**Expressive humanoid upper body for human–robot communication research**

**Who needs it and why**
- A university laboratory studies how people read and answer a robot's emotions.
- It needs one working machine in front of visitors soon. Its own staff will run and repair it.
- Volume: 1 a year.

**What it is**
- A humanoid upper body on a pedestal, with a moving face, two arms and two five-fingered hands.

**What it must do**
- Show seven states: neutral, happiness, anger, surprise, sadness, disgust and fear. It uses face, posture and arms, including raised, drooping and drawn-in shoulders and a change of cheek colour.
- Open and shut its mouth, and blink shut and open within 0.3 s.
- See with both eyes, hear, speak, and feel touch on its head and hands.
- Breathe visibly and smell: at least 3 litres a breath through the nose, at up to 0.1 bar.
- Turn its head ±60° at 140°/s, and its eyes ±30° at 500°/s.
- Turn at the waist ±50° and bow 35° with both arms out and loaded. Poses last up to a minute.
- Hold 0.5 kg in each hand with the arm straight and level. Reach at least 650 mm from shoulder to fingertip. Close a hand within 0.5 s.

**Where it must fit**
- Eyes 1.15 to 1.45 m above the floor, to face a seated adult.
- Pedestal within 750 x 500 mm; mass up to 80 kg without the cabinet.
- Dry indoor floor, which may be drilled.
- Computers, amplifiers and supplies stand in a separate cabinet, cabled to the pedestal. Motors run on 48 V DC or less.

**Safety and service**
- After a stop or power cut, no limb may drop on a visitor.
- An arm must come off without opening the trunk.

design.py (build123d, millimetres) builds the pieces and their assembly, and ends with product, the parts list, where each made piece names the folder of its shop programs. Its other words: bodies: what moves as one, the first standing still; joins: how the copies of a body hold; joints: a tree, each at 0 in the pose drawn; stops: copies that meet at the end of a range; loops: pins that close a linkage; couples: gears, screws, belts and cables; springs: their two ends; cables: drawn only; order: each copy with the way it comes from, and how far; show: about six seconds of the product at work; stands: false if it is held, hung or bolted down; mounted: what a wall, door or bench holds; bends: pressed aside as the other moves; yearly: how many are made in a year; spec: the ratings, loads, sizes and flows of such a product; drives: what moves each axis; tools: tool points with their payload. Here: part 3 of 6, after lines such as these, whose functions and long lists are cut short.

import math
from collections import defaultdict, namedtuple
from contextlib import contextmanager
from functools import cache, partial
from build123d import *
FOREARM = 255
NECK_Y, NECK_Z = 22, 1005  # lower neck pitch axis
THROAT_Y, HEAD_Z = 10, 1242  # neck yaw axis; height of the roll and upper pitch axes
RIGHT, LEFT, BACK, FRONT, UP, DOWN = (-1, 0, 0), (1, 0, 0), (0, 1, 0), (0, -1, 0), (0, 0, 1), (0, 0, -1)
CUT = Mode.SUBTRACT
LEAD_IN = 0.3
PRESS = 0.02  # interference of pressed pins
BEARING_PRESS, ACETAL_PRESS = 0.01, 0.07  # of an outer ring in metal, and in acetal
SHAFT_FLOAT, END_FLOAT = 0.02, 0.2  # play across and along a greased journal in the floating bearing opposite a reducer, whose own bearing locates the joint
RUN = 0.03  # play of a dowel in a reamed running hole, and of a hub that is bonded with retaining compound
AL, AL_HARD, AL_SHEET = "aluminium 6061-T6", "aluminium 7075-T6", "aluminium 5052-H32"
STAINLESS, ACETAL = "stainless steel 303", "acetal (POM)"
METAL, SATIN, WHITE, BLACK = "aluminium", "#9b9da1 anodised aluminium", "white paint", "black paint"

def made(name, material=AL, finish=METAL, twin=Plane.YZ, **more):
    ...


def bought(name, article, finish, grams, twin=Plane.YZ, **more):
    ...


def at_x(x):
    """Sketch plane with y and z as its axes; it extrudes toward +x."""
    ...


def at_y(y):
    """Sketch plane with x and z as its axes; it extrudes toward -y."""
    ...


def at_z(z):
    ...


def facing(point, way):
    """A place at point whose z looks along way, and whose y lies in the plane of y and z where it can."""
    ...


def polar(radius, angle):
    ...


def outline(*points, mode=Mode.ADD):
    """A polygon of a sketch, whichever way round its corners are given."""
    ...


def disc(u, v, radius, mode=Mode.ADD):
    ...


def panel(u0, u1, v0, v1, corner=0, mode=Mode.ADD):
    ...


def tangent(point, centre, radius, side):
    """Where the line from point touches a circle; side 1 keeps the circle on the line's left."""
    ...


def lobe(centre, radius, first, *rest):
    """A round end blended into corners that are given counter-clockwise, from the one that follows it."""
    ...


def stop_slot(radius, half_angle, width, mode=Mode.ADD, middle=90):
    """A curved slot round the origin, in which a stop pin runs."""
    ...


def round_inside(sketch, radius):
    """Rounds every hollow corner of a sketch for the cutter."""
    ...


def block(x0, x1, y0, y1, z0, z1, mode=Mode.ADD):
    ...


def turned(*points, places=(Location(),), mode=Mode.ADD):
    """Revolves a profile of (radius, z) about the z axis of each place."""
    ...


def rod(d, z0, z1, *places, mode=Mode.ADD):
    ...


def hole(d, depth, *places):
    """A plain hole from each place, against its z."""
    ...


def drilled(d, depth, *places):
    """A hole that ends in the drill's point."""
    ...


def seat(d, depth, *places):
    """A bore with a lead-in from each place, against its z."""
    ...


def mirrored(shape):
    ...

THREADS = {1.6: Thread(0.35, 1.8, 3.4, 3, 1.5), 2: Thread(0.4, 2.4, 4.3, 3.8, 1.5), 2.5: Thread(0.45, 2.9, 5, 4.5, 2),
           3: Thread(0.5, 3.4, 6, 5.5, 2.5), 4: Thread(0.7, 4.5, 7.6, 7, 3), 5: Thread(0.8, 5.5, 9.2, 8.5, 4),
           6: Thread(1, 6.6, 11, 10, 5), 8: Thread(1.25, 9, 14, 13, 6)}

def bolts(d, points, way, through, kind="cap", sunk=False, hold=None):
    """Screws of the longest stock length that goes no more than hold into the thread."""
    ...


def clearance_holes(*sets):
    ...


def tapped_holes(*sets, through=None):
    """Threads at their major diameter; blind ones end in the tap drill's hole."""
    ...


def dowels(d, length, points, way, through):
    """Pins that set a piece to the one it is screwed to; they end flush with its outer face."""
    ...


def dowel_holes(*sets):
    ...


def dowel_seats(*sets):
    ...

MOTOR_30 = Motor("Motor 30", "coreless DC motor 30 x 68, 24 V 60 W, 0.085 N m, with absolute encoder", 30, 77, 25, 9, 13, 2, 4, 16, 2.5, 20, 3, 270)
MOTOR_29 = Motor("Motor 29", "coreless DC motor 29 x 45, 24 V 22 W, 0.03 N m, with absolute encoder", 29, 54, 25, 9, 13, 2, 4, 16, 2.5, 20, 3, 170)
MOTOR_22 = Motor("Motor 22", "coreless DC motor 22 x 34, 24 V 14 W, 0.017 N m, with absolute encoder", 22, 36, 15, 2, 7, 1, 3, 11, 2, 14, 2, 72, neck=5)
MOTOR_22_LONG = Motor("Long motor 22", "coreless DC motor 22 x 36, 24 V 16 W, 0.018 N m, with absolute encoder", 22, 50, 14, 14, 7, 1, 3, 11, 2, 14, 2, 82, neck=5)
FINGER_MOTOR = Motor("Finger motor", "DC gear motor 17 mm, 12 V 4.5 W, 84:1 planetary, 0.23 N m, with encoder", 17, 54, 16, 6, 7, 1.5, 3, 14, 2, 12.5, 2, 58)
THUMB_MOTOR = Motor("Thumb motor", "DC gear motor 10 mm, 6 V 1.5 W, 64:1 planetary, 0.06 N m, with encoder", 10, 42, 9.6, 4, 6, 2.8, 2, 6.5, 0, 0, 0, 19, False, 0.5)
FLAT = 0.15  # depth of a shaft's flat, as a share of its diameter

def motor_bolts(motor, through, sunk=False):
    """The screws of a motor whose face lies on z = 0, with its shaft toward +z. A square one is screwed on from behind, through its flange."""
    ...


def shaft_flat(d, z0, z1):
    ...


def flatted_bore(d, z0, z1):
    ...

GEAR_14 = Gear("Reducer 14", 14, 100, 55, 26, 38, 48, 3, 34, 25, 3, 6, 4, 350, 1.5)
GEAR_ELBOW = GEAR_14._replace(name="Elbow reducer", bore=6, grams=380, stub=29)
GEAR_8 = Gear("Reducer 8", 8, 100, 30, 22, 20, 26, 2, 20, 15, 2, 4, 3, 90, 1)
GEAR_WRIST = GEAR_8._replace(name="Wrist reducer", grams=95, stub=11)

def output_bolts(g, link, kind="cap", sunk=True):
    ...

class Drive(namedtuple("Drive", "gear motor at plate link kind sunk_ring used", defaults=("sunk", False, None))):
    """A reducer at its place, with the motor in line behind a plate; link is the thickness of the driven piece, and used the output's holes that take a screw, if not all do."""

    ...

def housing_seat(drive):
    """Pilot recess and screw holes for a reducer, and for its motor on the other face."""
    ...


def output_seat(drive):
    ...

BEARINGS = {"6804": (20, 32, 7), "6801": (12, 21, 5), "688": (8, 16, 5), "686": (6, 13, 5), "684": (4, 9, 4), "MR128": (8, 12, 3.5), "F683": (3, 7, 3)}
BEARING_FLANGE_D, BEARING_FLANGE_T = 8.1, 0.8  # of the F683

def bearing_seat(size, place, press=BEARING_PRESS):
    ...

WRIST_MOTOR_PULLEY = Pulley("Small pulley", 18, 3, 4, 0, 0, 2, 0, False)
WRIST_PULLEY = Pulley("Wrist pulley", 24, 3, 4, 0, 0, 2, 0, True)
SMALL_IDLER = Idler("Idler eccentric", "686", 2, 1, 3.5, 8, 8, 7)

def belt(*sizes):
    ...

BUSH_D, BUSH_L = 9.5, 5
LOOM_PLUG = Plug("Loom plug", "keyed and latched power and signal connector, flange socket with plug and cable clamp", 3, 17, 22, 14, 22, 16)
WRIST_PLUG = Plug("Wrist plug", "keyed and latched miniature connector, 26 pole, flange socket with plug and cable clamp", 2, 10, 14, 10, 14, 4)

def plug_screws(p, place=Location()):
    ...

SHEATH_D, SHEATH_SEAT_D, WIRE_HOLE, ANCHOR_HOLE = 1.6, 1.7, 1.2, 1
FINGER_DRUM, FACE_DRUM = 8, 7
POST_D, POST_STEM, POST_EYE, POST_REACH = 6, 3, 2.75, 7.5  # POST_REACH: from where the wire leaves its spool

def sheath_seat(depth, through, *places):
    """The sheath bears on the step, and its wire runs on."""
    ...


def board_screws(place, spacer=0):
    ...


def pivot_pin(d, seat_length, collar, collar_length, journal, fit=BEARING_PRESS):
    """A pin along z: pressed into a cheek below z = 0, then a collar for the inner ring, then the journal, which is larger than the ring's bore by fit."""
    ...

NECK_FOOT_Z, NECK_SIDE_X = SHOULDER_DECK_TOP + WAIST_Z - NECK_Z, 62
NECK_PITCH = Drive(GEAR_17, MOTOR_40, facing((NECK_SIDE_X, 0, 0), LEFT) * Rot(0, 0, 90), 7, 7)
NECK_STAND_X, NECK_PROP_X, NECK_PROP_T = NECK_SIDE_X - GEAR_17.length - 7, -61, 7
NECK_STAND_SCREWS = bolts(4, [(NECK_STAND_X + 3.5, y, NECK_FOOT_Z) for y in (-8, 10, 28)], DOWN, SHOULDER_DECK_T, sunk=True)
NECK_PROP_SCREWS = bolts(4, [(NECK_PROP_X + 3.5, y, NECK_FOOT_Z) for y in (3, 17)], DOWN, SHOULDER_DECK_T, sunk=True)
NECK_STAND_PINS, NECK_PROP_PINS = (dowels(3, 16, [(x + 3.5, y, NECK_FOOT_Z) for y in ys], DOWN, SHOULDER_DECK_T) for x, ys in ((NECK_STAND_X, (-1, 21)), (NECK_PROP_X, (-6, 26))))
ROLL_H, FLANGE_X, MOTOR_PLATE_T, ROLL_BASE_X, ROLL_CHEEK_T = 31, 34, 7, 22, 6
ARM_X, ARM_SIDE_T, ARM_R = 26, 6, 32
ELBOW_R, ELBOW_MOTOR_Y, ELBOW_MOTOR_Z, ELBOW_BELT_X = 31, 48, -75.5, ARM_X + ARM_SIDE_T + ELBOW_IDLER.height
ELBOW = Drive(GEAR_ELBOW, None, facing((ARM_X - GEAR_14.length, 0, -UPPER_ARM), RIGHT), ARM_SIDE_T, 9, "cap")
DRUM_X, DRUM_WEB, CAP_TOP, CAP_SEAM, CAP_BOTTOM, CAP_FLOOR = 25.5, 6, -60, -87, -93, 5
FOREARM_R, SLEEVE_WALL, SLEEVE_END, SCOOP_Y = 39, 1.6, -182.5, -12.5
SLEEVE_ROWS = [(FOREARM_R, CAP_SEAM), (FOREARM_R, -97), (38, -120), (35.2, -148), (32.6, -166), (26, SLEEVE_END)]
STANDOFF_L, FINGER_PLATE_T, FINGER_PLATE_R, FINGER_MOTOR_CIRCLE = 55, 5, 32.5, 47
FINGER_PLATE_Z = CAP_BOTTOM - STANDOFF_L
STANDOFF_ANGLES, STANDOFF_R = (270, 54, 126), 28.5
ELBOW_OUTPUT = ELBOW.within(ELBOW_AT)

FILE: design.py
TWIST = Drive(GEAR_8, MOTOR_22_LONG, facing((0, 0, FINGER_PLATE_Z - FINGER_PLATE_T - GEAR_8.length), DOWN), FINGER_PLATE_T, 3, "cap", True)
FINGER_MOTOR_SEATS = (3, 4, 2, 1, 0)  # thumb to little finger
FINGER_MOTOR_PLACES = [Rot(0, 0, 72 * k) * facing((0, FINGER_MOTOR_CIRCLE / 2, FINGER_PLATE_Z), DOWN) * Rot(0, 0, 90) for k in FINGER_MOTOR_SEATS]
FINGER_MOTOR_SCREWS = [motor_bolts(FINGER_MOTOR, FINGER_PLATE_T, True).moved(place) for place in FINGER_MOTOR_PLACES]
CAP_SCREWS = bolts(3, [(x, y, CAP_TOP) for x in (-17, 17) for y in (2, 14)], DOWN, CAP_FLOOR, hold=6)
STANDOFF_STUDS = bolts(3, [(*polar(STANDOFF_R, a), CAP_BOTTOM) for a in STANDOFF_ANGLES], DOWN, 0, hold=5)
FINGER_PLATE_SCREWS = bolts(3, [(*polar(STANDOFF_R, a), FINGER_PLATE_Z) for a in STANDOFF_ANGLES], DOWN, FINGER_PLATE_T, sunk=True, hold=6.2)
SLEEVE_PLATE_ANGLES, SLEEVE_PAD, SLEEVE_SEAM_Z = (36, 144), 2.5, -160
SLEEVE_CAP_SCREWS = [bolts(2, [(*polar(FOREARM_R - SLEEVE_WALL, a), (CAP_SEAM + CAP_BOTTOM) / 2)], (*polar(1, a), 0), SLEEVE_WALL, hold=4) for a in STANDOFF_ANGLES[1:]]
SLEEVE_PLATE_SCREWS = [bolts(2, [(*polar(FINGER_PLATE_R, a), FINGER_PLATE_Z - FINGER_PLATE_T / 2)], (*polar(1, a), 0), SLEEVE_PAD, hold=3.5) for a in SLEEVE_PLATE_ANGLES]
SLEEVE_HALVES = [Rot(0, 0, turn) for turn in (0, 180)]
TENDON_D = 0.5
TENDON_R = (FINGER_DRUM + TENDON_D) / 2
TENDON_STARTS = [Rot(0, 0, 72 * k) * Pos(0, FINGER_MOTOR_CIRCLE / 2, FINGER_PLATE_Z - FINGER_PLATE_T) * Rot(0, 0, 36) * Pos(0, TENDON_R) * Rot(0, 0, 90) * Rot(0, 180, 0) for k in FINGER_MOTOR_SEATS]
SHEATH_POSTS = [start * Pos(0, POST_REACH) for start in TENDON_STARTS]
TENDON_PORT_W, TENDON_PORT_ZS, CAP_PORT_Y = 13, (-175, -163), 29


@made("Left elbow drum")
def make_left_elbow_drum():
    with BuildPart() as drum:
        with BuildSketch(at_x(0)) as shape:
            Circle(ELBOW_R)
            outline((0, 0), polar(ELBOW_R, -140), (-1, -50), (-10, CAP_TOP), (20, CAP_TOP), (20, -15))
            round_inside(shape, 5.5)
        extrude(amount=DRUM_X, both=True)
        hole(GEAR_14.d + 1.5, DRUM_X, facing((DRUM_X, 0, 0), LEFT))
        hole(GEAR_14.d + 1.5, DRUM_X - DRUM_WEB, facing((-DRUM_X, 0, 0), RIGHT))
        output_seat(ELBOW_OUTPUT._replace(link=DRUM_WEB))
        hole(12, DRUM_WEB, facing((-DRUM_WEB, 0, 0), RIGHT))
        tapped_holes(CAP_SCREWS)
    return drum.part


@made("Right elbow drum")
def make_right_elbow_drum():
    return mirrored(make_left_elbow_drum())


@made("Elbow pin", STAINLESS, "stainless steel")
def make_elbow_pin():
    with BuildPart() as pin:
        collar, top, journal = ARM_X - END_FLOAT, ARM_R, (BEARINGS["6801"][0] - SHAFT_FLOAT) / 2
        turned((0, DRUM_WEB - 3), (5.7, DRUM_WEB - 3), (5.99, DRUM_WEB - 2.7), (5.99, DRUM_WEB), (16, DRUM_WEB), (16, ELBOW.link), (7.25, ELBOW.link), (7.25, collar),
               (journal, collar), (journal, top - LEAD_IN), (journal - LEAD_IN, top), (0, top))
        clearance_holes(output_bolts(GEAR_ELBOW, ELBOW.link, sunk=False))
    return pin.part


CAP_SPIGOT = FOREARM_R - SLEEVE_WALL - 0.05
CAP_OUTLINE = [(0, CAP_TOP), (35, CAP_TOP), (FOREARM_R, CAP_SEAM + 7), (FOREARM_R, CAP_SEAM), (CAP_SPIGOT, CAP_SEAM), (CAP_SPIGOT, CAP_BOTTOM + LEAD_IN),
               (CAP_SPIGOT - LEAD_IN, CAP_BOTTOM), (0, CAP_BOTTOM)]


@made("Forearm cap", finish=SATIN)
def make_forearm_cap():
    with BuildPart() as cap:
        turned(*CAP_OUTLINE)
        with BuildSketch(at_x(0)):  # the scoop that lets the elbow close
            outline((SCOOP_Y, CAP_TOP), (SCOOP_Y - 30, CAP_TOP), (SCOOP_Y - 30, CAP_TOP - 30))
        extrude(amount=FOREARM_R, both=True, mode=CUT)
        with BuildSketch(at_z(CAP_BOTTOM)) as pocket:
            Circle(33)
            panel(-40, 40, -40, SCOOP_Y - 1.5, mode=CUT)
            for angle in STANDOFF_ANGLES[1:]:
                with Locations(polar(STANDOFF_R + 4, angle)):
                    SlotCenterToCenter(8, 8, rotation=angle, mode=CUT)
            fillet([v for v in pocket.vertices() if math.hypot(v.X, v.Y) > 32], 3.2)
        extrude(amount=CAP_TOP - CAP_FLOOR - CAP_BOTTOM, mode=CUT)
        hole(BUSH_D, CAP_FLOOR, Pos(0, CAP_PORT_Y - 2, CAP_TOP))
        clearance_holes(CAP_SCREWS)
        tapped_holes(STANDOFF_STUDS, *[screw.moved(half) for screw in SLEEVE_CAP_SCREWS for half in SLEEVE_HALVES])
    return cap.part


@made("Forearm sleeve", "PA12", "#9b9da1 paint")
def make_forearm_sleeve():
    """One of two like halves, which lift off sideways and lay the spools and adjusters open. The split is."""
    with BuildPart() as sleeve:
        with BuildSketch(at_y(0)) as shape:
            outline(*SLEEVE_ROWS, *[(r - SLEEVE_WALL, z) for r, z in SLEEVE_ROWS[::-1]])
            fillet([v for v in shape.vertices() if SLEEVE_END < v.Y < CAP_SEAM], 40)
            panel(33.1, 40, SLEEVE_SEAM_Z - 0.3, SLEEVE_SEAM_Z + 0.3, mode=CUT)
        revolve(axis=Axis.Z, revolution_arc=180)
        block(-FOREARM_R, FOREARM_R, -1, 0.1, SLEEVE_END, CAP_SEAM, CUT)
        with BuildSketch(at_x(0)):  # the sheaths leave by the outer of the two ports; the inner one is a vent
            panel(-TENDON_PORT_W / 2, TENDON_PORT_W / 2, *TENDON_PORT_ZS, 3)
        extrude(amount=FOREARM_R, both=True, mode=CUT)
        for screw in SLEEVE_PLATE_SCREWS:
            rod(5, 0, SLEEVE_PAD, *screw.places)
        for screw in SLEEVE_CAP_SCREWS + SLEEVE_PLATE_SCREWS:
            rod(THREADS[2].clearance, -1, 4, *screw.places, mode=CUT)
            rod(THREADS[2].counterbore, screw.through, 5, *screw.places, mode=CUT)
    return sleeve.part


@bought("Standoff", f"hex standoff M3 x {STANDOFF_L}, male and female, aluminium", METAL, 4,
        threads=[{"male": True, "d": 3, "pitch": 0.5, "from": [0, 0, 0], "to": [0, 0, -5]}, {"male": False, "d": 3, "pitch": 0.5, "from": [0, 0, STANDOFF_L], "to": [0, 0, STANDOFF_L - 8]}])
def make_standoff():
    with BuildPart() as standoff:
        with BuildSketch():
            RegularPolygon(2.75, 6, major_radius=False)
        extrude(amount=STANDOFF_L)
        rod(3, -5, 0)
        hole(3, 8, Pos(0, 0, STANDOFF_L))
    return standoff.part


@made("Finger motor plate", AL_HARD)
def make_finger_motor_plate():
    with BuildPart() as plate:
        rod(2 * FINGER_PLATE_R, FINGER_PLATE_Z - FINGER_PLATE_T, FINGER_PLATE_Z)
        housing_seat(TWIST)
        hole(FINGER_MOTOR.pilot, FINGER_PLATE_T, *[place * Rot(180, 0, 0) for place in FINGER_MOTOR_PLACES])
        hole(POST_STEM - PRESS, FINGER_PLATE_T, *[facing((s * x, y, z), DOWN) for x, y, z in (post.position for post in SHEATH_POSTS) for s in (1, -1)])  # five for each arm
        clearance_holes(FINGER_PLATE_SCREWS, *FINGER_MOTOR_SCREWS)
        tapped_holes(*[screw.moved(half) for screw in SLEEVE_PLATE_SCREWS for half in SLEEVE_HALVES])
    return plate.part

# ================================================================ wrist
# Origin: where the three wrist axes meet. The palm looks toward -x and the thumb stands at -y.
WRIST_R, WRIST_TOP, WRIST_ROOF, WRIST_ARCH, WRIST_END = 24, 72, 77, 56, -12
WRIST_PALM_X, WRIST_BACK_X, WRIST_PLATE_T, WRIST_MOTOR_Z = -16.5, 16.5, 4, 64
BEND_Z, CRANK_R, CRANK_Y, CRANK_T, LINK_Y, LINK_T, LINK_EYE, LINK_W = 31, 12.5, 23.5, 4, 27.75, 3, 3.5, 3.5
LINK_PIN, LINK_BUSH = 3, 4.5
YOKE_X, YOKE_Y, YOKE_T, YOKE_Z = 16, 31, 5, -30
HAND_Z = YOKE_Z - YOKE_T
TWIST_OUTPUT = TWIST.within(Pos(0, 0, -FOREARM))
SIDEWAYS = Drive(GEAR_WRIST, None, facing((WRIST_PALM_X + GEAR_WRIST.length, 0, 0), LEFT), WRIST_PLATE_T, 8, "sunk", True)
BEND = Drive(GEAR_8, MOTOR_22, facing((0, CRANK_Y, BEND_Z), BACK), WRIST_PLATE_T, CRANK_T, "countersunk")
WRIST_MOTOR_AT = facing((WRIST_PALM_X, 0, WRIST_MOTOR_Z), RIGHT) * Rot(0, 0, 90)
WRIST_MOTOR_SCREWS = motor_bolts(MOTOR_22_LONG, WRIST_PLATE_T, True).moved(WRIST_MOTOR_AT)
WRIST_PLATE_SCREWS = bolts(2, [(WRIST_PALM_X, y, z) for y in (-15, 15) for z in (WRIST_ARCH + 3.5, WRIST_TOP - 3.5)], RIGHT, WRIST_PLATE_T, sunk=True)
WRIST_PLATE_PINS = dowels(2, 8, [(WRIST_PALM_X, y, (WRIST_ARCH + WRIST_TOP) / 2) for y in (-15, 15)], RIGHT, WRIST_PLATE_T)
WRIST_BELT_X = WRIST_PALM_X - WRIST_PLATE_T - SMALL_IDLER.height
WRIST_BELT_AT = Pos(WRIST_BELT_X, 0, 0) * Rot(90, 0, 0) * facing((0, 0, 0), RIGHT)
WRIST_BELT = belt("Wrist belt", WRIST_PULLEY, WRIST_MOTOR_PULLEY, WRIST_MOTOR_Z, SMALL_IDLER, (6.3, 40))
WRIST_PLUG_AT = facing((WRIST_R, 0, 30), LEFT)
YOKE_SCREWS = [bolts(2, [(x, s * YOKE_Y, YOKE_Z - YOKE_T / 2) for x in (-9, 0, 9)], (0, s, 0), YOKE_T, hold=5) for s in (-1, 1)]
HAND_SCREWS = bolts(3, [(x, y, HAND_Z) for x in (-3.6, 3.6) for y in (-3, 7)], UP, YOKE_T, "countersunk", hold=7)
TENDON_Y = 17
WRIST_NECK_R, WRIST_NECK_Z = 22.5, TWIST_OUTPUT.at.position.Z
WRIST_OUTLINE = [(0, WRIST_END), (WRIST_R, WRIST_END), (WRIST_R, WRIST_TOP), (WRIST_NECK_R, WRIST_TOP), (WRIST_NECK_R, WRIST_NECK_Z), (0, WRIST_NECK_Z)]


@made("Wrist housing", finish=SATIN, twin=Plane.XZ)
def make_wrist_housing():
    with BuildPart() as housing:
        turned(*WRIST_OUTLINE)
        block(-WRIST_R, WRIST_PALM_X, -WRIST_R, WRIST_R, WRIST_END, WRIST_NECK_Z, CUT)
        with BuildSketch(at_x(WRIST_BACK_X)):
            panel(-30, 30, WRIST_END - 1, WRIST_ARCH)
            panel(-12.5, 12.5, 0, WRIST_ROOF, 3.2)
        extrude(amount=WRIST_PALM_X - WRIST_BACK_X, mode=CUT)
        inside = facing((WRIST_BACK_X, 0, 0), RIGHT)
        bearing_seat("684", inside)
        hole(7, 10, inside)
        hole(MOTOR_22_LONG.d + 1, 10, facing((WRIST_BACK_X, 0, WRIST_MOTOR_Z), RIGHT))
        output_seat(TWIST_OUTPUT)
        tapped_holes(WRIST_PLATE_SCREWS)
        tapped_holes(plug_screws(WRIST_PLUG, WRIST_PLUG_AT), through=WRIST_R - WRIST_BACK_X)
        dowel_seats(WRIST_PLATE_PINS)
    return housing.part


@made("Wrist plate", AL_HARD, twin=Plane.XZ)
def make_wrist_plate():
    with BuildPart() as plate:
        with BuildSketch(at_x(WRIST_PALM_X)):
            lobe((0, 0), 16.5, (19, 34), (19, WRIST_TOP), (-19, WRIST_TOP), (-19, 34))
        extrude(amount=-WRIST_PLATE_T)
        housing_seat(SIDEWAYS)
        seat(MOTOR_22_LONG.pilot, WRIST_PLATE_T, WRIST_MOTOR_AT * Rot(180, 0, 0))
        clearance_holes(WRIST_MOTOR_SCREWS, WRIST_PLATE_SCREWS)
        dowel_holes(WRIST_PLATE_PINS)
        tapped_holes(*[WRIST_BELT.idler_screw(s).moved(WRIST_BELT_AT) for s in (1, -1)], through=WRIST_PLATE_T)
    return plate.part


GIMBAL_X, GIMBAL_Y, GIMBAL_Z, GIMBAL_EAR, GIMBAL_BOSS = (SIDEWAYS.at.position.X, SIDEWAYS.at.position.X + SIDEWAYS.link), (-20, 27), 12, 16, 15


@made("Left wrist gimbal", AL_HARD)
def make_left_wrist_gimbal():
    with BuildPart() as gimbal:
        with BuildSketch(at_z(0)) as plan:
            panel(*GIMBAL_X, *GIMBAL_Y)
            panel(-GIMBAL_BOSS / 2 - 1, GIMBAL_X[1], GIMBAL_Y[0], -GIMBAL_EAR)
            panel(-5, GIMBAL_X[1], GIMBAL_EAR, GIMBAL_Y[1])
            round_inside(plan, 2.2)
        extrude(amount=GIMBAL_Z, both=True)
        rod(GIMBAL_BOSS, -GIMBAL_Y[0], YOKE_Y - 1, facing((0, 0, 0), FRONT))
        with BuildSketch(at_y(CRANK_Y - BEND.gear.length)):
            panel(-GIMBAL_X[1], GIMBAL_X[1], BEND_Z - 13, BEND_Z + 13)
            panel(*GIMBAL_X, 0, BEND_Z)
        extrude(amount=WRIST_PLATE_T)
        output_seat(SIDEWAYS)
        housing_seat(BEND)
        hole(4 - PRESS, SIDEWAYS.link, facing((GIMBAL_X[1], 0, 0), LEFT))
        hole(4 - PRESS, GIMBAL_Y[1] - GIMBAL_EAR, facing((0, GIMBAL_Y[1], 0), BACK))
        hole(4 - PRESS, YOKE_Y - 1 - GIMBAL_EAR, facing((0, 1 - YOKE_Y, 0), FRONT))
    return gimbal.part


@made("Right wrist gimbal", AL_HARD)
def make_right_wrist_gimbal():
    return mirrored(make_left_wrist_gimbal())


@made("Wrist crank", AL_HARD)
def make_wrist_crank():
    with BuildPart() as crank:
        with BuildSketch():
            Circle(11.5)
            for s in (-1, 1):
                lobe((s * CRANK_R, 0), 3.3, *[(s * 7.5, s * 8.7), (s * 7.5, -s * 8.7)])
        extrude(amount=CRANK_T)
        output_seat(BEND._replace(at=Location()))
        hole(LINK_PIN - PRESS, CRANK_T, *[Pos(s * CRANK_R, 0, CRANK_T) for s in (-1, 1)])
    return crank.part


@made("Wrist link", AL_HARD)
def make_wrist_link():
    with BuildPart() as link:
        with BuildSketch() as shape:
            disc(0, 0, LINK_EYE)
            disc(0, BEND_Z, LINK_EYE)
            panel(-LINK_W / 2, LINK_W / 2, 0, BEND_Z)
            round_inside(shape, 2.2)
        extrude(amount=LINK_T)
        hole(LINK_BUSH - PRESS, LINK_T, Pos(0, 0, LINK_T), Pos(0, BEND_Z, LINK_T))
    return link.part


# At the drive's peak and 70 degrees of bend a link carries 280 N: 31 MPa in the bush, and 185 MPa of bending in the pin.
@bought("Link bush", "steel-backed PTFE plain bearing bush 3 x 4.5 x 3", "bronze", 0.2)
def make_link_bush():
    with BuildPart() as bush:
        bore = (LINK_PIN + RUN) / 2
        turned((bore, 0), (LINK_BUSH / 2, 0), (LINK_BUSH / 2, LINK_T), (bore, LINK_T))
    return bush.part


@made("Yoke arm", AL_HARD)
def make_yoke_arm():
    with BuildPart() as arm:
        with BuildSketch(at_y(YOKE_Y + YOKE_T)) as shape:
            panel(-YOKE_X, YOKE_X, HAND_Z, 9)
            fillet(shape.vertices().group_by(Axis.Y)[-1], 7)
        extrude(amount=YOKE_T)
        inside = facing((0, YOKE_Y, 0), FRONT)
        bearing_seat("684", inside)
        hole(7, YOKE_T, inside)
        hole(LINK_PIN - PRESS, YOKE_T, *[facing((s * CRANK_R, YOKE_Y, 0), FRONT) for s in (-1, 1)])
        clearance_holes(YOKE_SCREWS[1])
    return arm.part


@made("Yoke base", AL_HARD)
def make_yoke_base():
    with BuildPart() as base:
        block(-YOKE_X, YOKE_X, -YOKE_Y, YOKE_Y, HAND_Z, YOKE_Z)
        hole(BUSH_D, YOKE_T, Pos(0, TENDON_Y, YOKE_Z))
        clearance_holes(HAND_SCREWS)
        tapped_holes(*YOKE_SCREWS)
    return base.part


# ================================================================ fingers
# Origin: the pivot at a piece's root. The finger points to -z and closes toward -x.
FINGER_D, PHALANGES, KNUCKLE, KNUCKLE_R, FINGER_BORE, FINGER_FLAT = 14, (45, 25, 26.2), 7.2, 5, 10.5, 6.5
FORK_GAP, TONGUE, PULLEY_GAP, FINGER_PIN = 9.2, 8.8, 6.2, 2
BASE_FLANGE, BASE_SPIGOT, BASE_SPIGOT_L = KNUCKLE + 3, 8, 8
TENDON_PLANE, JOINT_PULLEY_D, END_WALL = -2, 8, 3
TENDON_WAY, SPRING_WAY, WAY_D = (-4, TENDON_PLANE + 0.1), (4.5, 1.05), 1.5  # where the tendon and the spring's leg pass a phalanx's end wall
TIP_RECESS, TIP_FLOOR = 2.4 - PHALANGES[2], -20
TIP_SCREWS = bolts(1.6, [(0, y, TIP_RECESS) for y in (-1.8, 1.8)], DOWN, 0, hold=3)
BLUE = "#1e3cae anodised aluminium"


def root_fork():
    """The two outer cheeks round the pivot on the origin. Their heels meet the piece before when the joint is straight."""
    with BuildSketch(at_y(0)) as waste:
        panel(-10, 10, -KNUCKLE, 10)
        Circle(KNUCKLE_R, mode=CUT)
        panel(-KNUCKLE_R, KNUCKLE_R, -KNUCKLE, 0, mode=CUT)
        heel = (1.5, KNUCKLE)
        outline((0, 0), (KNUCKLE_R, 0), (KNUCKLE_R, KNUCKLE), heel, tangent(heel, (0, 0), KNUCKLE_R, 1), mode=CUT)
    extrude(waste.sketch, 10, both=True, mode=CUT)
    with BuildSketch(at_x(0)) as gap:
        panel(-FORK_GAP / 2, FORK_GAP / 2, -KNUCKLE, 10, 1.55)
    extrude(gap.sketch, 10, both=True, mode=CUT)
    rod(FINGER_PIN - PRESS, -10, 10, facing((0, 0, 0), BACK), mode=CUT)


def tongue(z):
    """The two inner cheeks round the pivot at z, with the pulley's slot between them."""
    with BuildSketch(at_y(0)) as waste:
        panel(-10, 10, z - 10, z + KNUCKLE)
        disc(0, z, KNUCKLE_R, CUT)
        panel(-KNUCKLE_R, KNUCKLE_R, z, z + KNUCKLE, mode=CUT)
    extrude(waste.sketch, 10, both=True, mode=CUT)
    with BuildSketch(at_x(0)) as gaps:
        panel(-PULLEY_GAP / 2, PULLEY_GAP / 2, z - 10, z + KNUCKLE, 1.55)
        for s in (-1, 1):
            panel(s * TONGUE / 2, s * 10, z - 10, z + KNUCKLE)
    extrude(gaps.sketch, 10, both=True, mode=CUT)
    rod(FINGER_PIN + RUN, -10, 10, facing((0, 0, z), BACK), mode=CUT)


def phalanx(length):
    with BuildPart() as bone:
        rod(FINGER_D, -length - KNUCKLE_R - 1, KNUCKLE)
        rod(FINGER_BORE, KNUCKLE + END_WALL - length, 10, mode=CUT)
        for point in (TENDON_WAY, (SPRING_WAY[0] - (WAY_D - ANCHOR_HOLE) / 2, SPRING_WAY[1])):  # the spring's leg bears on the outer side of its hole
            rod(WAY_D, KNUCKLE - length - 2, KNUCKLE + END_WALL - length, Pos(*point), mode=CUT)
        block(FINGER_FLAT, 10, -10, 10, -length - 10, 10, CUT)
        root_fork()
        tongue(-length)
    return bone.part


@made("Proximal phalanx", AL_HARD, BLUE, Plane.XZ)
def make_proximal_phalanx():
    return phalanx(PHALANGES[0])


@made("Middle phalanx", AL_HARD, BLUE, Plane.XZ)
def make_middle_phalanx():
    return phalanx(PHALANGES[1])


@made("Fingertip", AL_HARD, "#1f6fbe anodised aluminium", Plane.XZ)
def make_fingertip():
    with BuildPart() as tip:
        r = FINGER_D / 2
        with BuildSketch(at_y(0)) as shape:
            panel(0, r, -PHALANGES[2], KNUCKLE)
            fillet(shape.vertices().group_by(Axis.Y)[0].sort_by(Axis.X)[-1], 3)
        revolve(axis=Axis.Z)
        rod(FINGER_BORE, TIP_FLOOR, 10, mode=CUT)
        rod(7.2, -PHALANGES[2], TIP_RECESS, mode=CUT)
        root_fork()
        tapped_holes(TIP_SCREWS, through=TIP_FLOOR - TIP_RECESS)
        rod(WAY_D, TIP_RECESS, TIP_FLOOR, Pos(-2, 0), mode=CUT)  # the tendon's way to its clamp screws
    return tip.part


BASE_R, BASE_TOP = BASE_SPIGOT / 2 - 0.01, BASE_FLANGE + BASE_SPIGOT_L - 0.5
BASE_OUTLINE = [(0, -KNUCKLE_R - 0.5), (7.5, -KNUCKLE_R - 0.5), (7.5, BASE_FLANGE), (BASE_R, BASE_FLANGE), (BASE_R, BASE_TOP - LEAD_IN), (BASE_R - LEAD_IN, BASE_TOP), (0, BASE_TOP)]
BASE_SEAT = Pos(0, TENDON_PLANE, BASE_TOP) * Rot(0, 14, 0)  # the sheath points along the first pulley's tangent


@made("Finger base", AL_HARD, BLUE, Plane.XZ)
def make_finger_base():
    with BuildPart() as base:
        turned(*BASE_OUTLINE)
        tongue(0)
        sheath_seat(3, 12, BASE_SEAT)
        rod(ANCHOR_HOLE, KNUCKLE, BASE_FLANGE, Pos(*SPRING_WAY), mode=CUT)
    return base.part


FILM_T, FILM_START = 0.25, KNUCKLE + 0.3
FINGER_FILMS = {"Proximal contact film": PHALANGES[0] - 2 * FILM_START, "Middle contact film": PHALANGES[1] - 2 * FILM_START, "Tip contact film": PHALANGES[2] - 3.2 - FILM_START}


def make_contact_film(length):
    with BuildPart() as film:
        with BuildSketch(at_z(-FILM_START)):
            Circle(FINGER_D / 2 + FILM_T)
            Circle((FINGER_D + RUN) / 2, mode=CUT)
            panel(FINGER_FLAT - 0.2, 10, -10, 10, mode=CUT)
        extrude(amount=-length)
    return film.part


for name, length in FINGER_FILMS.items():
    bought(name, f"membrane contact switch 39 x {length:.3g}, self-adhesive", "#d9452b plastic", round(length / 80, 2), Plane.XZ, material="PET")(partial(make_contact_film, length))

PULLEY_W, PULLEY_GROOVE, MANDREL_D, MANDREL_END = 2, 1, 7.6, PULLEY_GAP / 2 - 0.1


@made("Joint pulley", ACETAL, "white plastic", Plane.XZ)
def make_joint_pulley():
    """Its long hub is the mandrel of the return spring."""
    with BuildPart() as pulley:
        bore, root, hub, flange, groove, end = (FINGER_PIN + RUN) / 2, JOINT_PULLEY_D / 2, MANDREL_D / 2, PULLEY_W / 2, PULLEY_GROOVE / 2, MANDREL_END - TENDON_PLANE
        turned((bore, -flange), (KNUCKLE_R, -flange), (KNUCKLE_R, -groove), (root, -groove), (root, groove), (KNUCKLE_R, groove), (KNUCKLE_R, flange), (hub, flange), (hub, end), (bore, end),
               places=[facing((0, TENDON_PLANE, 0), BACK)])
    return pulley.part


SPRING_D, SPRING_WIRE, SPRING_W, SPRING_Y = 10, 0.65, 3.9, SPRING_WAY[1]
SPRING_LEG = ((SPRING_D - SPRING_WIRE) / 2, 10)


# 14 N mm with the joint straight, against 11 N mm of the finger's own weight; 33 N mm and 1290 MPa at 90 degrees.
@bought("Finger spring", "torsion spring 0.65 x 10, music wire, 5 coils, legs 10, wound 65 degrees past straight", "steel", 0.44, Plane.XZ, flexible=True, material="spring steel")
def make_finger_spring():
    with BuildPart() as spring:
        half, (x, z) = SPRING_WIRE / 2, SPRING_LEG
        turned(*[(x + u * half, v * SPRING_W / 2) for u, v in ((-1, -1), (1, -1), (1, 1), (-1, 1))], places=[facing((0, SPRING_Y, 0), BACK)])
        rod(SPRING_WIRE, -z, z, Pos(x - 0.02, SPRING_Y))
    return spring.part


# ================================================================ palm
# Origin: the middle of the wrist.
PALM_X, PALM_FLOOR, FINGER_X, HAND_L = (-6, 10), 8, 2, 191
MIDDLE_Z = HAND_Z - HAND_L + sum(PHALANGES)
FINGERS = {"index": (-31, MIDDLE_Z + 4, -2), "middle": (-10, MIDDLE_Z, 0), "ring": (12, MIDDLE_Z + 4, 7), "little": (33, MIDDLE_Z + 14, 15)}
FINGER_PLACES = {name: Pos(FINGER_X, y, z) * Rot(splay, 0, 0) for name, (y, z, splay) in FINGERS.items()}
THUMB_X, THUMB_Y, THUMB_BOX_TOP, THUMB_BOX_BOTTOM, THUMB_BOX_WALL = -14, -19, -42, -61, 3
THUMB_LEAN, THUMB_CURL, THUMB_SEAT = 40, 8, (-15.5, 0, -14)
THUMB_AT = Pos(THUMB_X, THUMB_Y, THUMB_BOX_BOTTOM - 0.3)
THUMB_PLACE = Pos(THUMB_SEAT) * Rot(0, THUMB_LEAN, 0) * Rot(0, 0, 180) * Pos(0, 0, -BASE_FLANGE)
WORM_MODULE, SPUR_MODULE, TEETH, WORM_D, WORM_L, THUMB_SHAFT_D = 0.8, 0.5, 20, 8, 9.4, 5
WORM_X, WORM_Z = THUMB_X + (WORM_MODULE * TEETH + WORM_D) / 2, -51.5
THUMB_MOTOR_X, THUMB_BOX_YS = WORM_X + SPUR_MODULE * TEETH, (THUMB_Y - 9, THUMB_Y + 9)
THUMB_BOX_SCREWS = bolts(3, [(x, THUMB_Y, THUMB_BOX_TOP) for x in (-2.2, 6.2)], UP, HAND_Z - THUMB_BOX_TOP, sunk=4, hold=3)
THUMB_WINDOW_Y, FRAME_RAIL = THUMB_BOX_YS[0] - 4, 3.3
SHELL_POINTS, RAIL_POINTS = [(1, -106), (27, -38.6)], [(-34.2, -64), (-37.3, -86)]
SHELL_X, SHELL_WALL, SHELL_SEAM = (-22, 18), 1.2, -2
# Rows of the shells: z, from y, to y, from x, to x, corner radius.
SHELL_ROWS = [(HAND_Z - 0.2, -36, 36, -22, 15, 6), (-48, -38, 38, -22, 17, 7), (-68, -47, 48, -22, 18, 9), (-100, -47, 48, -22, 18, 9),
              (-118, -45, 48, -21, 14.5, 7), (-136, -42, 46, -16, 12, 5)]
BACK_SHELL_SCREWS = bolts(2, [(PALM_X[1], y, z) for y, z in SHELL_POINTS + RAIL_POINTS], LEFT, 9, sunk=6.5, hold=4)
PALM_SHELL_SCREWS = bolts(2, [(PALM_X[0], y, z) for y, z in SHELL_POINTS], RIGHT, PALM_X[0] - SHELL_X[0], sunk=3.5, hold=4)
PALM_BOARD_AT = Pos(4, 12, -76.5) * Rot(90, 0, 0) * facing((0, 0, 0), RIGHT)
PALM_BOARD_SCREWS = board_screws(PALM_BOARD_AT)
BASE_SCREW_Z = BASE_FLANGE + 4
BACK_PAD_AT, BACK_PAD, BACK_PAD_TAIL = facing((SHELL_X[1], 4, -84), LEFT), (28, 56), (-6, 20)
WHEEL_W, WHEEL_HUB, WHEEL_BLISTER = 4, 10, 10.6


@made("Left palm frame", AL_HARD)
def make_left_palm_frame():
    with BuildPart() as frame:
        knuckles = [tuple((place * Pos(0, y, BASE_FLANGE)).position)[1:] for place in FINGER_PLACES.values() for y in (-8.5, 8.5)]
        with BuildSketch(at_x(PALM_X[0])):
            outline((-32, HAND_Z), (THUMB_WINDOW_Y - FRAME_RAIL, THUMB_BOX_TOP), (-36.5, -62), (-39.5, -74), *knuckles, (40, -68), (33, -48), (32, HAND_Z))
        extrude(amount=PALM_X[1] - PALM_X[0])
        with BuildSketch(at_x(PALM_X[0])) as pocket:
            outline((-29, THUMB_BOX_TOP), (-29, -63), (-35, -76), (-35, -103), (-8, -103), (0, -99), (24, -97), (35, -90), (35, -68), (29, -48), (29, THUMB_BOX_TOP))
            fillet([v for v in pocket.vertices() if v.Y < -45 or v.X > 0], 2.2)
        extrude(amount=PALM_FLOOR - PALM_X[0], mode=CUT)
        with BuildSketch(at_x(PALM_X[0])):
            panel(THUMB_WINDOW_Y, 28, THUMB_BOX_BOTTOM - 0.5, THUMB_BOX_TOP, 2.1)
        extrude(amount=PALM_X[1] - PALM_X[0], mode=CUT)
        rod(5, PALM_BOARD_AT.position.X - PALM_FLOOR, 0, *PALM_BOARD_SCREWS.places)
        tapped_holes(PALM_BOARD_SCREWS, through=PALM_X[1] - PALM_BOARD_AT.position.X)
        for place in FINGER_PLACES.values():
            face = place * Pos(0, 0, BASE_FLANGE) * Rot(180, 0, 0)
            drilled(BASE_SPIGOT, BASE_SPIGOT_L, face)
            hole(6.2, 22, face)
            rod(2, 0, 10, place * facing((0, 0, BASE_SCREW_Z), LEFT), mode=CUT)
        hole(BUSH_D, HAND_Z - THUMB_BOX_TOP, Pos(0, TENDON_Y, HAND_Z))
        tapped_holes(HAND_SCREWS, through=HAND_Z - THUMB_BOX_TOP)
        tapped_holes(PALM_SHELL_SCREWS, BACK_SHELL_SCREWS)
        clearance_holes(THUMB_BOX_SCREWS)
    return frame.part


@made("Right palm frame", AL_HARD)
def make_right_palm_frame():
    return mirrored(make_left_palm_frame())


@cache
def palm_body(wall):
    with BuildPart() as body:
        for z, y0, y1, x0, x1, corner in SHELL_ROWS:
            with BuildSketch(at_z(z)):
                panel(x0 + wall, x1 - wall, y0 + wall, y1 - wall, corner - wall)
        loft(ruled=True)
    return body.part


@made("Left hand back shell", "PA12", "#26242a paint")
def make_left_hand_back_shell():
    with BuildPart() as shell:
        add(palm_body(0))
        add(palm_body(SHELL_WALL), mode=CUT)
        with BuildSketch(at_y(0)):
            outline((SHELL_SEAM, -30), (-30, -30), (-30, -140), (9.8, -140), (9.8, -127), (SHELL_SEAM, -107))
        extrude(amount=60, both=True, mode=CUT)
        rod(6.6, 0, 4.4, *BACK_SHELL_SCREWS.places)
        rod(6.6, 0, 6.2, BACK_SHELL_SCREWS.places[0])
        rod(6.6, 0, 6.9, *BACK_SHELL_SCREWS.places[2:])
        hole(2, 3, BACK_PAD_AT * Pos(*BACK_PAD_TAIL))
        clearance_holes(BACK_SHELL_SCREWS)
    return shell.part


@made("Right hand back shell", "PA12", "#26242a paint")
def make_right_hand_back_shell():
    return mirrored(make_left_hand_back_shell())


@made("Left palm shell", "PA12", "#26242a paint")
def make_left_palm_shell():
    with BuildPart() as shell:
        wheel = Pos(THUMB_X, THUMB_Y, WORM_Z)
        add(palm_body(0))
        rod(2 * WHEEL_BLISTER, -WHEEL_W, WHEEL_W, wheel)  # room for the thumb's worm wheel
        add(palm_body(SHELL_WALL), mode=CUT)
        rod(2 * (WHEEL_BLISTER - SHELL_WALL), SHELL_WALL - WHEEL_W, WHEEL_W - SHELL_WALL, wheel, mode=CUT)
        with BuildSketch(at_x(SHELL_SEAM - 0.3)):
            outline((-60, -30), (-60, THUMB_BOX_BOTTOM + 1), (-8, THUMB_BOX_BOTTOM + 1), (-2, -68), (-2, -84), (-9, -94), (-22, -115), (20, -115), (24, -107), (60, -99), (60, -30))
        extrude(amount=-30, mode=Mode.INTERSECT)
        rod(6.6, 0, PALM_X[0] - SHELL_X[0] - 0.6, *PALM_SHELL_SCREWS.places)
        clearance_holes(PALM_SHELL_SCREWS)
    return shell.part


@made("Right palm shell", "PA12", "#26242a paint")
def make_right_palm_shell():
    return mirrored(make_left_palm_shell())


TOUCH_PAD, TOUCH_T, PALM_PAD_T = 38, 0.5, 2
PALM_TOUCH_AT = {1: facing((SHELL_X[0] - PALM_PAD_T, 14, -80), RIGHT) * Rot(0, 0, 30), -1: facing((SHELL_X[0], 17, -80), RIGHT)}


@bought("Touch pad", "force-sensing resistor 38 x 38, self-adhesive", "#b4ab94 plastic", 1.2)
def make_touch_pad():
    with BuildPart() as pad:
        with BuildSketch():
            RectangleRounded(TOUCH_PAD, TOUCH_PAD, 2)
        extrude(amount=TOUCH_T)
    return pad.part


@bought("Hand back pad", "force-sensing resistor 28 x 56, self-adhesive", "#8d8f92 plastic", 1.2)
def make_hand_back_pad():
    with BuildPart() as pad:
        with BuildSketch():
            RectangleRounded(*BACK_PAD, 2)
        extrude(amount=TOUCH_T)
    return pad.part


@made("Palm pad", "rubber", "#d9452b rubber")
def make_palm_pad():
    with BuildPart() as pad:
        with BuildSketch(at_x(SHELL_X[0])) as shape:
            outline((4, -46), (28, -46), (38, -66), (38, -99), (-6, -99), (2, -86))
            fillet(shape.vertices(), 3)
        extrude(amount=-PALM_PAD_T)
    return pad.part


# ---------------------------------------------------------------- thumb swing: spur pair, worm and wheel
THUMB_MOTOR_AT = facing((THUMB_MOTOR_X, THUMB_BOX_YS[0] + THUMB_BOX_WALL, WORM_Z), FRONT)
SPUR_W, WORM_SHAFT, WHEEL_SCREW_Z = 3, (3, 22), -4.2
SPUR_Y, THUMB_BOX_XS = THUMB_BOX_YS[0] - 0.5 - SPUR_W / 2, (THUMB_X - 5, THUMB_MOTOR_X + 6.5)
WORM_BEARINGS = [facing((WORM_X, y + s * BEARING_FLANGE_T, WORM_Z), (0, s, 0)) for y, s in zip(THUMB_BOX_YS, (1, -1))]  # their flanges lie inside and take the worm's thrust


@made("Left thumb gear box", AL_HARD, BLUE)
def make_left_thumb_gear_box():
    with BuildPart() as box:
        (x0, x1), (y0, y1), wall = THUMB_BOX_XS, THUMB_BOX_YS, THUMB_BOX_WALL
        with BuildSketch(at_x(x0)):
            panel(y0, y1, THUMB_BOX_BOTTOM, THUMB_BOX_TOP)
            panel(y0 + wall, y1 - wall, THUMB_BOX_BOTTOM + wall, THUMB_BOX_TOP - wall, 1.55, CUT)
        extrude(amount=x1 - x0)
        block(x0, WORM_X - 5, y0, y1, THUMB_BOX_BOTTOM + wall, THUMB_BOX_TOP - wall, CUT)
        hole(THUMB_SHAFT_D + RUN, 30, Pos(THUMB_X, THUMB_Y, THUMB_BOX_TOP))
        hole(BEARINGS["F683"][1] - BEARING_PRESS, y1 - y0, facing((WORM_X, y1, WORM_Z), BACK))
        hole(THUMB_MOTOR.d + 0.4, y1 - y0 - wall, facing((THUMB_MOTOR_X, y1, WORM_Z), BACK))
        rod(THUMB_MOTOR.pilot, 0, wall, THUMB_MOTOR_AT, mode=CUT)  # M6 x 0.5 for the motor's nose
        tapped_holes(THUMB_BOX_SCREWS, through=wall)
    return box.part


@made("Right thumb gear box", AL_HARD, BLUE)
def make_right_thumb_gear_box():
    return mirrored(make_left_thumb_gear_box())


def gear_teeth(module, first):
    """The outline of an involute wheel, with a tooth at the angle first."""
    pitch, backlash = module * TEETH / 2, module / 10
    base, involute = pitch * math.cos(math.radians(20)), lambda a: math.tan(a) - a
    half = lambda r: math.degrees((math.pi * module / 2 - backlash) / (2 * pitch) + involute(math.radians(20)) - involute(math.acos(min(base / r, 1))))
    radii = (pitch - 1.25 * module, base, pitch, pitch + 0.5 * module, pitch + module)
    flanks = [(r, -half(r)) for r in radii] + [(r, half(r)) for r in radii[::-1]]
    outline(*[polar(r, first + 360 * k / TEETH + a) for k in range(TEETH) for r, a in flanks])


@bought("Thumb pinion", "spur gear, module 0.5, 20 teeth, bore 2 with flat", "brass", 1.9, Plane.YZ, material="brass C360")
def make_thumb_pinion():
    """It slides on to the flat of the motor's shaft, with a drop of retaining compound."""
    with BuildPart() as gear:
        with BuildSketch():
            gear_teeth(SPUR_MODULE, 0)
        extrude(amount=SPUR_W / 2, both=True)
        flatted_bore(THUMB_MOTOR.shaft, -SPUR_W / 2, SPUR_W / 2)
    return gear.part


@bought("Thumb spur gear", "spur gear, module 0.5, 20 teeth, bore 3", "brass", 1.9, Plane.XZ, material="brass C360")
def make_thumb_spur_gear():
    with BuildPart() as gear:
        with BuildSketch():
            gear_teeth(SPUR_MODULE, 0)
            Circle((WORM_SHAFT[0] - PRESS) / 2, mode=CUT)
        extrude(amount=SPUR_W / 2, both=True)
    return gear.part


# 10 N on the thumb's tip puts 100 N and 100 MPa on a tooth, and 135 MPa on the shaft.
@bought("Worm wheel", "worm wheel, module 0.8, 20 teeth, bore 5, with hub", "brass", 10.5, Plane.XZ, material="brass C360",
        threads=[{"male": False, "d": 3, "pitch": 0.5, "from": [-THUMB_SHAFT_D / 2, 0, WHEEL_SCREW_Z], "to": [-WHEEL_HUB / 2, 0, WHEEL_SCREW_Z]}])
def make_worm_wheel():
    with BuildPart() as wheel:
        twist = math.degrees(WHEEL_W / (WORM_D * TEETH / 2))  # the teeth lean with the worm's thread
        for s in (-1, 1):
            with BuildSketch(at_z(s * WHEEL_W / 2)):
                gear_teeth(WORM_MODULE, 180 / TEETH + s * twist / 2)
        loft(ruled=True)
        rod(WHEEL_HUB, -6.4, 6.4)
        rod(THUMB_SHAFT_D + RUN, -7, 7, mode=CUT)
        rod(3, 0, WHEEL_HUB, facing((0, 0, WHEEL_SCREW_Z), RIGHT), mode=CUT)
    return wheel.part


@bought("Worm", "worm, module 0.8, one start, right hand, bore 3", "steel", 3.2, Plane.XZ, material="steel C45")
def make_worm():
    lead, r, slope = math.pi * WORM_MODULE, WORM_D / 2, math.tan(math.radians(20))
    low, high, half = r - 1.25 * WORM_MODULE, r + 1.2 * WORM_MODULE, THUMB_BOX_YS[1] - THUMB_Y - THUMB_BOX_WALL - BEARING_FLANGE_T - 0.02
    section = [(x, 0, s * (lead / 4 + 0.02 + (x - r) * slope)) for x, s in ((low, -1), (high, -1), (high, 1), (low, 1))]
    groove = Solid.sweep(Face(Wire.make_polygon(section)), Wire([Edge.make_helix(lead, lead, r)]), is_frenet=True)
    with BuildPart() as worm:
        rod(WORM_D + 2 * WORM_MODULE, -WORM_L / 2, WORM_L / 2)
        for k in range(-3, 3):
            add(Pos(0, 0, k * lead) * groove, mode=CUT)
        rod(4.2, -half, half)
        rod(WORM_SHAFT[0] - PRESS, -half, half, mode=CUT)
    return worm.part


THUMB_SHAFT_L, THUMB_SHAFT_FOOT = 28, -9
THUMB_SHAFT_FLATS = ((1.5, 8), (WORM_Z + WHEEL_SCREW_Z - THUMB_AT.position.Z - THUMB_SHAFT_FOOT - 2.2, WORM_Z + WHEEL_SCREW_Z - THUMB_AT.position.Z - THUMB_SHAFT_FOOT + 2.2))


@made("Thumb shaft", STAINLESS, "stainless steel")
def make_thumb_shaft():
    with BuildPart() as shaft:
        r = THUMB_SHAFT_D / 2
        turned((0, 0), (r - LEAD_IN, 0), (r, LEAD_IN), (r, THUMB_SHAFT_L - LEAD_IN), (r - LEAD_IN, THUMB_SHAFT_L), (0, THUMB_SHAFT_L))
        shaft_flat(THUMB_SHAFT_D, *THUMB_SHAFT_FLATS[0])
        block(-r, r, -r, THUMB_SHAFT_D * (FLAT - 0.5), *THUMB_SHAFT_FLATS[1], CUT)
    return shaft.part


@made("Thumb block", AL_HARD, BLUE, Plane.XZ)
def make_thumb_block():
    with BuildPart() as thumb:
        face = THUMB_PLACE * Pos(0, 0, BASE_FLANGE)
        corners = [tuple((face * Pos(x, 0)).position)[::2] for x in (8, -8)]
        with BuildSketch(at_y(0)):
            outline((5.5, 0), (-14, 0), *corners, (5.5, THUMB_SHAFT_FOOT))
            disc(-8.6, -4.6, 3.6, CUT)  # the sheath bends out of its seat through this window
        extrude(amount=7, both=True)
        hole(THUMB_SHAFT_D, 20, Location())
        drilled(BASE_SPIGOT, BASE_SPIGOT_L + 1, face * Rot(180, 0, 0))
        rod(2, 0, 10, *[THUMB_PLACE * facing((0, 0, BASE_SCREW_Z - 1), way) for way in (BACK, FRONT)], mode=CUT)
        rod(3, 0, 10, facing((0, 0, -4), LEFT), mode=CUT)
    return thumb.part


# ================================================================ neck
NECK_SIDE_T, NECK_BRIDGE_Z, NECK_BRIDGE_T, NECK_BRIDGE_RISE, NECK_YS = 7, 55, 6, 10, (-12, 30)
NECK_COLUMN_Z, NECK_COLUMN_X, NECK_COLUMN_YS = NECK_BRIDGE_Z + NECK_BRIDGE_RISE + NECK_BRIDGE_T, 25, (16, 28)
YAW_LINK_Z = -54  # below the head's axes
NECK_YAW = Drive(GEAR_14, MOTOR_30, Pos(0, THROAT_Y - NECK_Y, HEAD_Z + YAW_LINK_Z - NECK_Z), MOTOR_PLATE_T, 7)
THROAT_PLATE_Z = NECK_YAW.motor_at.position.Z
NECK_RELIEF, NECK_RELIEF_Y = 1.5, -14.5
NECK_STOP_D, NECK_STOP_R = 6, 38  # a pin in a slot stops the neck 2 degrees past each end of its range
NECK_STOP_AT = facing((-NECK_SIDE_X - NECK_SIDE_T, 0, NECK_STOP_R), RIGHT)
NECK_SCREW_X, NECK_BRIDGE_EDGE = NECK_SIDE_X + NECK_SIDE_T / 2, 6  # the bridge ends 1.5 diameters past its screws
NECK_BRIDGE_SCREWS = [bolts(4, [(s * NECK_SCREW_X, y, NECK_BRIDGE_Z) for y in (-4, 22)], UP, NECK_BRIDGE_T) for s in (-1, 1)]
NECK_BRIDGE_PINS = [dowels(3, 12, [(s * NECK_SCREW_X, y, NECK_BRIDGE_Z) for y in (3, 15)], UP, NECK_BRIDGE_T) for s in (-1, 1)]
NECK_COLUMN_SCREWS = [bolts(4, [(x, 22, z) for x in (-17, 17)], way, t) for z, way, t in ((NECK_COLUMN_Z, DOWN, NECK_BRIDGE_T), (THROAT_PLATE_Z, UP, MOTOR_PLATE_T))]
NECK_PLUG_AT = facing((0, NECK_COLUMN_YS[1], 114), BACK)


@made("Neck stand", AL_HARD)
def make_neck_stand():
    with BuildPart() as stand:
        with BuildSketch(at_x(NECK_STAND_X)):
            lobe((0, 0), 32, (-14, NECK_FOOT_Z), (34, NECK_FOOT_Z))
            panel(-6, 22, NECK_FOOT_Z + 24, -46, 8, CUT)
        extrude(amount=7)
        housing_seat(NECK_PITCH)
        tapped_holes(NECK_STAND_SCREWS)
        dowel_seats(NECK_STAND_PINS)
    return stand.part

@made("Neck prop", AL_HARD)
def make_neck_prop():
    with BuildPart() as prop:
        with BuildSketch(at_x(NECK_PROP_X)) as shape:
            outline((-16, 48), (-29, 39), (-29, 27), (-11, -5), (0, -45), (0, -102), (-10, -114), (-10, NECK_FOOT_Z), (30, NECK_FOOT_Z), (30, -114), (14, -94), (12, -3),
                    (29, 27), (29, 39), (16, 48))
            round_inside(shape, 20)
            stop_slot(NECK_STOP_R, 32, NECK_STOP_D + 0.5, CUT)
        extrude(amount=NECK_PROP_T)
        seat(12, NECK_PROP_T, facing((NECK_PROP_X, 0, 0), RIGHT))
        tapped_holes(NECK_PROP_SCREWS)
        dowel_seats(NECK_PROP_PINS)
    return prop.part


def neck_side(x):
    with BuildSketch(at_x(x)) as shape:
        lobe((0, 0), 23, (NECK_YS[1], NECK_BRIDGE_Z), (NECK_YS[0], NECK_BRIDGE_Z))
    extrude(shape.sketch, NECK_SIDE_T)
    with BuildSketch(at_x(x + NECK_SIDE_T - NECK_RELIEF if x > 0 else x)) as relief:  # clears the shoulder fork as it swings forward
        panel(-30, NECK_RELIEF_Y, -30, NECK_BRIDGE_Z - 10)
    extrude(relief.sketch, NECK_RELIEF, mode=CUT)


@made("Neck drive plate", AL_HARD)
def make_neck_drive_plate():
    with BuildPart() as plate:
        neck_side(NECK_SIDE_X)
        output_seat(NECK_PITCH)
        tapped_holes(NECK_BRIDGE_SCREWS[1])
        dowel_seats(NECK_BRIDGE_PINS[1])
    return plate.part


@made("Neck idle plate", AL_HARD)
def make_neck_idle_plate():
    with BuildPart() as plate:
        neck_side(-NECK_SIDE_X - NECK_SIDE_T)
        outside = facing((-NECK_SIDE_X - NECK_SIDE_T, 0, 0), RIGHT)
        bearing_seat("6801", outside)
        hole(19, NECK_SIDE_T, outside)
        hole(NECK_STOP_D - PRESS, NECK_SIDE_T, NECK_STOP_AT)
        tapped_holes(NECK_BRIDGE_SCREWS[0])
        dowel_seats(NECK_BRIDGE_PINS[0])
    return plate.part


@made("Neck pin", STAINLESS, "stainless steel")
def make_neck_pin():
    return pivot_pin(12, NECK_PROP_T, 14.5, 3, 5)


@made("Neck bridge", AL_HARD)
def make_neck_bridge():
    with BuildPart() as bridge:
        wing = [(NECK_SCREW_X + NECK_BRIDGE_EDGE, 0), (52, 0), (28, NECK_BRIDGE_RISE)]
        under = [(x, NECK_BRIDGE_Z + z) for x, z in wing] + [(-x, NECK_BRIDGE_Z + z) for x, z in wing[::-1]]
        with BuildSketch(at_y(NECK_YS[1])) as shape:
            outline(*under, *[(x, z + NECK_BRIDGE_T) for x, z in under[::-1]])
            round_inside(shape, 8)
        extrude(amount=NECK_YS[1] - NECK_YS[0])
        clearance_holes(*NECK_BRIDGE_SCREWS, NECK_COLUMN_SCREWS[0])
        dowel_holes(*NECK_BRIDGE_PINS)
    return bridge.part


@made("Neck column", AL_HARD)
def make_neck_column():
    with BuildPart() as column:
        with BuildSketch(at_y(NECK_COLUMN_YS[1])):
            panel(-NECK_COLUMN_X, NECK_COLUMN_X, NECK_COLUMN_Z, THROAT_PLATE_Z)
            panel(-11, 11, NECK_COLUMN_Z + 12, THROAT_PLATE_Z - 12, 8, CUT)
        extrude(amount=NECK_COLUMN_YS[1] - NECK_COLUMN_YS[0])
        tapped_holes(*NECK_COLUMN_SCREWS, plug_screws(LOOM_PLUG, NECK_PLUG_AT))
    return column.part


@made("Throat plate", AL_HARD)
def make_throat_plate():
    with BuildPart() as plate:
        with BuildSketch(at_z(THROAT_PLATE_Z)):
            lobe((0, THROAT_Y - NECK_Y), 29, (NECK_COLUMN_X, NECK_COLUMN_YS[1]), (-NECK_COLUMN_X, NECK_COLUMN_YS[1]))
        extrude(amount=MOTOR_PLATE_T)
        housing_seat(NECK_YAW)
        clearance_holes(NECK_COLUMN_SCREWS[1])
    return plate.part


# ---------------------------------------------------------------- inside the head
# Origin: where the yaw, roll and upper pitch axes cross.
HEAD_AT = Pos(0, THROAT_Y - NECK_Y, HEAD_Z - NECK_Z)
ROLL_LINK_Y, HEAD_ARM_X, HEAD_LINK_T = 38, 45, 7
NECK_ROLL = Drive(GEAR_14, MOTOR_29, facing((0, ROLL_LINK_Y, 0), FRONT) * Rot(0, 0, 90), MOTOR_PLATE_T, HEAD_LINK_T, used=(0, 2, 3, 5))  # these four clear the nod plate, and hold 28 N m
NOD = Drive(GEAR_14, MOTOR_29, facing((HEAD_ARM_X, 0, 0), LEFT), MOTOR_PLATE_T, HEAD_LINK_T)
ROLL_STAND_Y, NOD_PLATE_X = NECK_ROLL.motor_at.position.Y, NOD.motor_at.position.X
ROLL_STAND_SCREWS = bolts(4, [(x, ROLL_STAND_Y - MOTOR_PLATE_T / 2, YAW_LINK_Z + HEAD_LINK_T) for x in (-13, 13)], DOWN, HEAD_LINK_T)
NOD_PLATE_SCREWS = bolts(3, [(NOD_PLATE_X + MOTOR_PLATE_T / 2, ROLL_LINK_Y - HEAD_LINK_T, z) for z in (-21, 21)], BACK, HEAD_LINK_T, sunk=True)
FRAME_Y, FRAME_T = -48, 5
FRAME_FACE = FRAME_Y - FRAME_T
HEAD_ARM_SCREWS = bolts(3, [(HEAD_ARM_X + HEAD_LINK_T / 2, FRAME_Y, z) for z in (-18, 10, 38)], FRONT, FRAME_T, "countersunk")
# A pin in a slot stops roll and nod 1.5 degrees past each end of their ranges, before any shell touches.
HEAD_STOP_D, HEAD_STOP_L, HEAD_STOP_ANGLE, ROLL_STOP_R, NOD_STOP_R, NOD_STOP_MIDDLE = 8, 40, 31, 35, 33, 170
ROLL_STOP_AT = facing((0, ROLL_STAND_Y, -ROLL_STOP_R), BACK)
NOD_STOP_AT = facing((NOD_PLATE_X, *polar(NOD_STOP_R, NOD_STOP_MIDDLE)), RIGHT)


@made("Neck yaw link", AL_HARD)
def make_neck_yaw_link():
    with BuildPart() as link:
        with BuildSketch(at_z(YAW_LINK_Z)):
            lobe((0, 0), 21, (20, ROLL_STAND_Y), (-20, ROLL_STAND_Y))
            disc(0, 42, 11, CUT)
        extrude(amount=HEAD_LINK_T)
        output_seat(NECK_YAW.within(HEAD_AT))
        clearance_holes(ROLL_STAND_SCREWS)
    return link.part


@made("Neck roll stand", AL_HARD)
def make_neck_roll_stand():
    with BuildPart() as stand:
        with BuildSketch(at_y(ROLL_STAND_Y)):
            lobe((0, 0), 29, (-20, YAW_LINK_Z + HEAD_LINK_T), (20, YAW_LINK_Z + HEAD_LINK_T))
        extrude(amount=MOTOR_PLATE_T)
        housing_seat(NECK_ROLL)
        hole(HEAD_STOP_D - PRESS, MOTOR_PLATE_T, ROLL_STOP_AT)
        tapped_holes(ROLL_STAND_SCREWS)
    return stand.part


@made("Neck roll link", AL_HARD)
def make_neck_roll_link():
    with BuildPart() as link:
        with BuildSketch(at_y(ROLL_LINK_Y)) as shape:
            lobe((0, 0), 20, (-21, -26), (21, -26), (21, 26), (9, 26))
            panel(-15, 15, -30, 0)
            stop_slot(ROLL_STOP_R, HEAD_STOP_ANGLE, HEAD_STOP_D + 8, middle=270)
            round_inside(shape, 6)
            stop_slot(ROLL_STOP_R, HEAD_STOP_ANGLE, HEAD_STOP_D + 0.5, CUT, 270)
        extrude(amount=HEAD_LINK_T)
        output_seat(NECK_ROLL)
        clearance_holes(NOD_PLATE_SCREWS)
    return link.part


@made("Nod motor plate", AL_HARD)
def make_nod_motor_plate():
    with BuildPart() as plate:
        with BuildSketch(at_x(NOD_PLATE_X)) as shape:
            lobe((0, 0), 29, (ROLL_LINK_Y - HEAD_LINK_T, -26), (ROLL_LINK_Y - HEAD_LINK_T, 26))
            lobe(polar(NOD_STOP_R, NOD_STOP_MIDDLE), 7.5, (0, -22), (0, 22))
            round_inside(shape, 6)
        extrude(amount=MOTOR_PLATE_T)
        housing_seat(NOD)
        hole(HEAD_STOP_D - PRESS, MOTOR_PLATE_T, NOD_STOP_AT)
        tapped_holes(NOD_PLATE_SCREWS)
    return plate.part
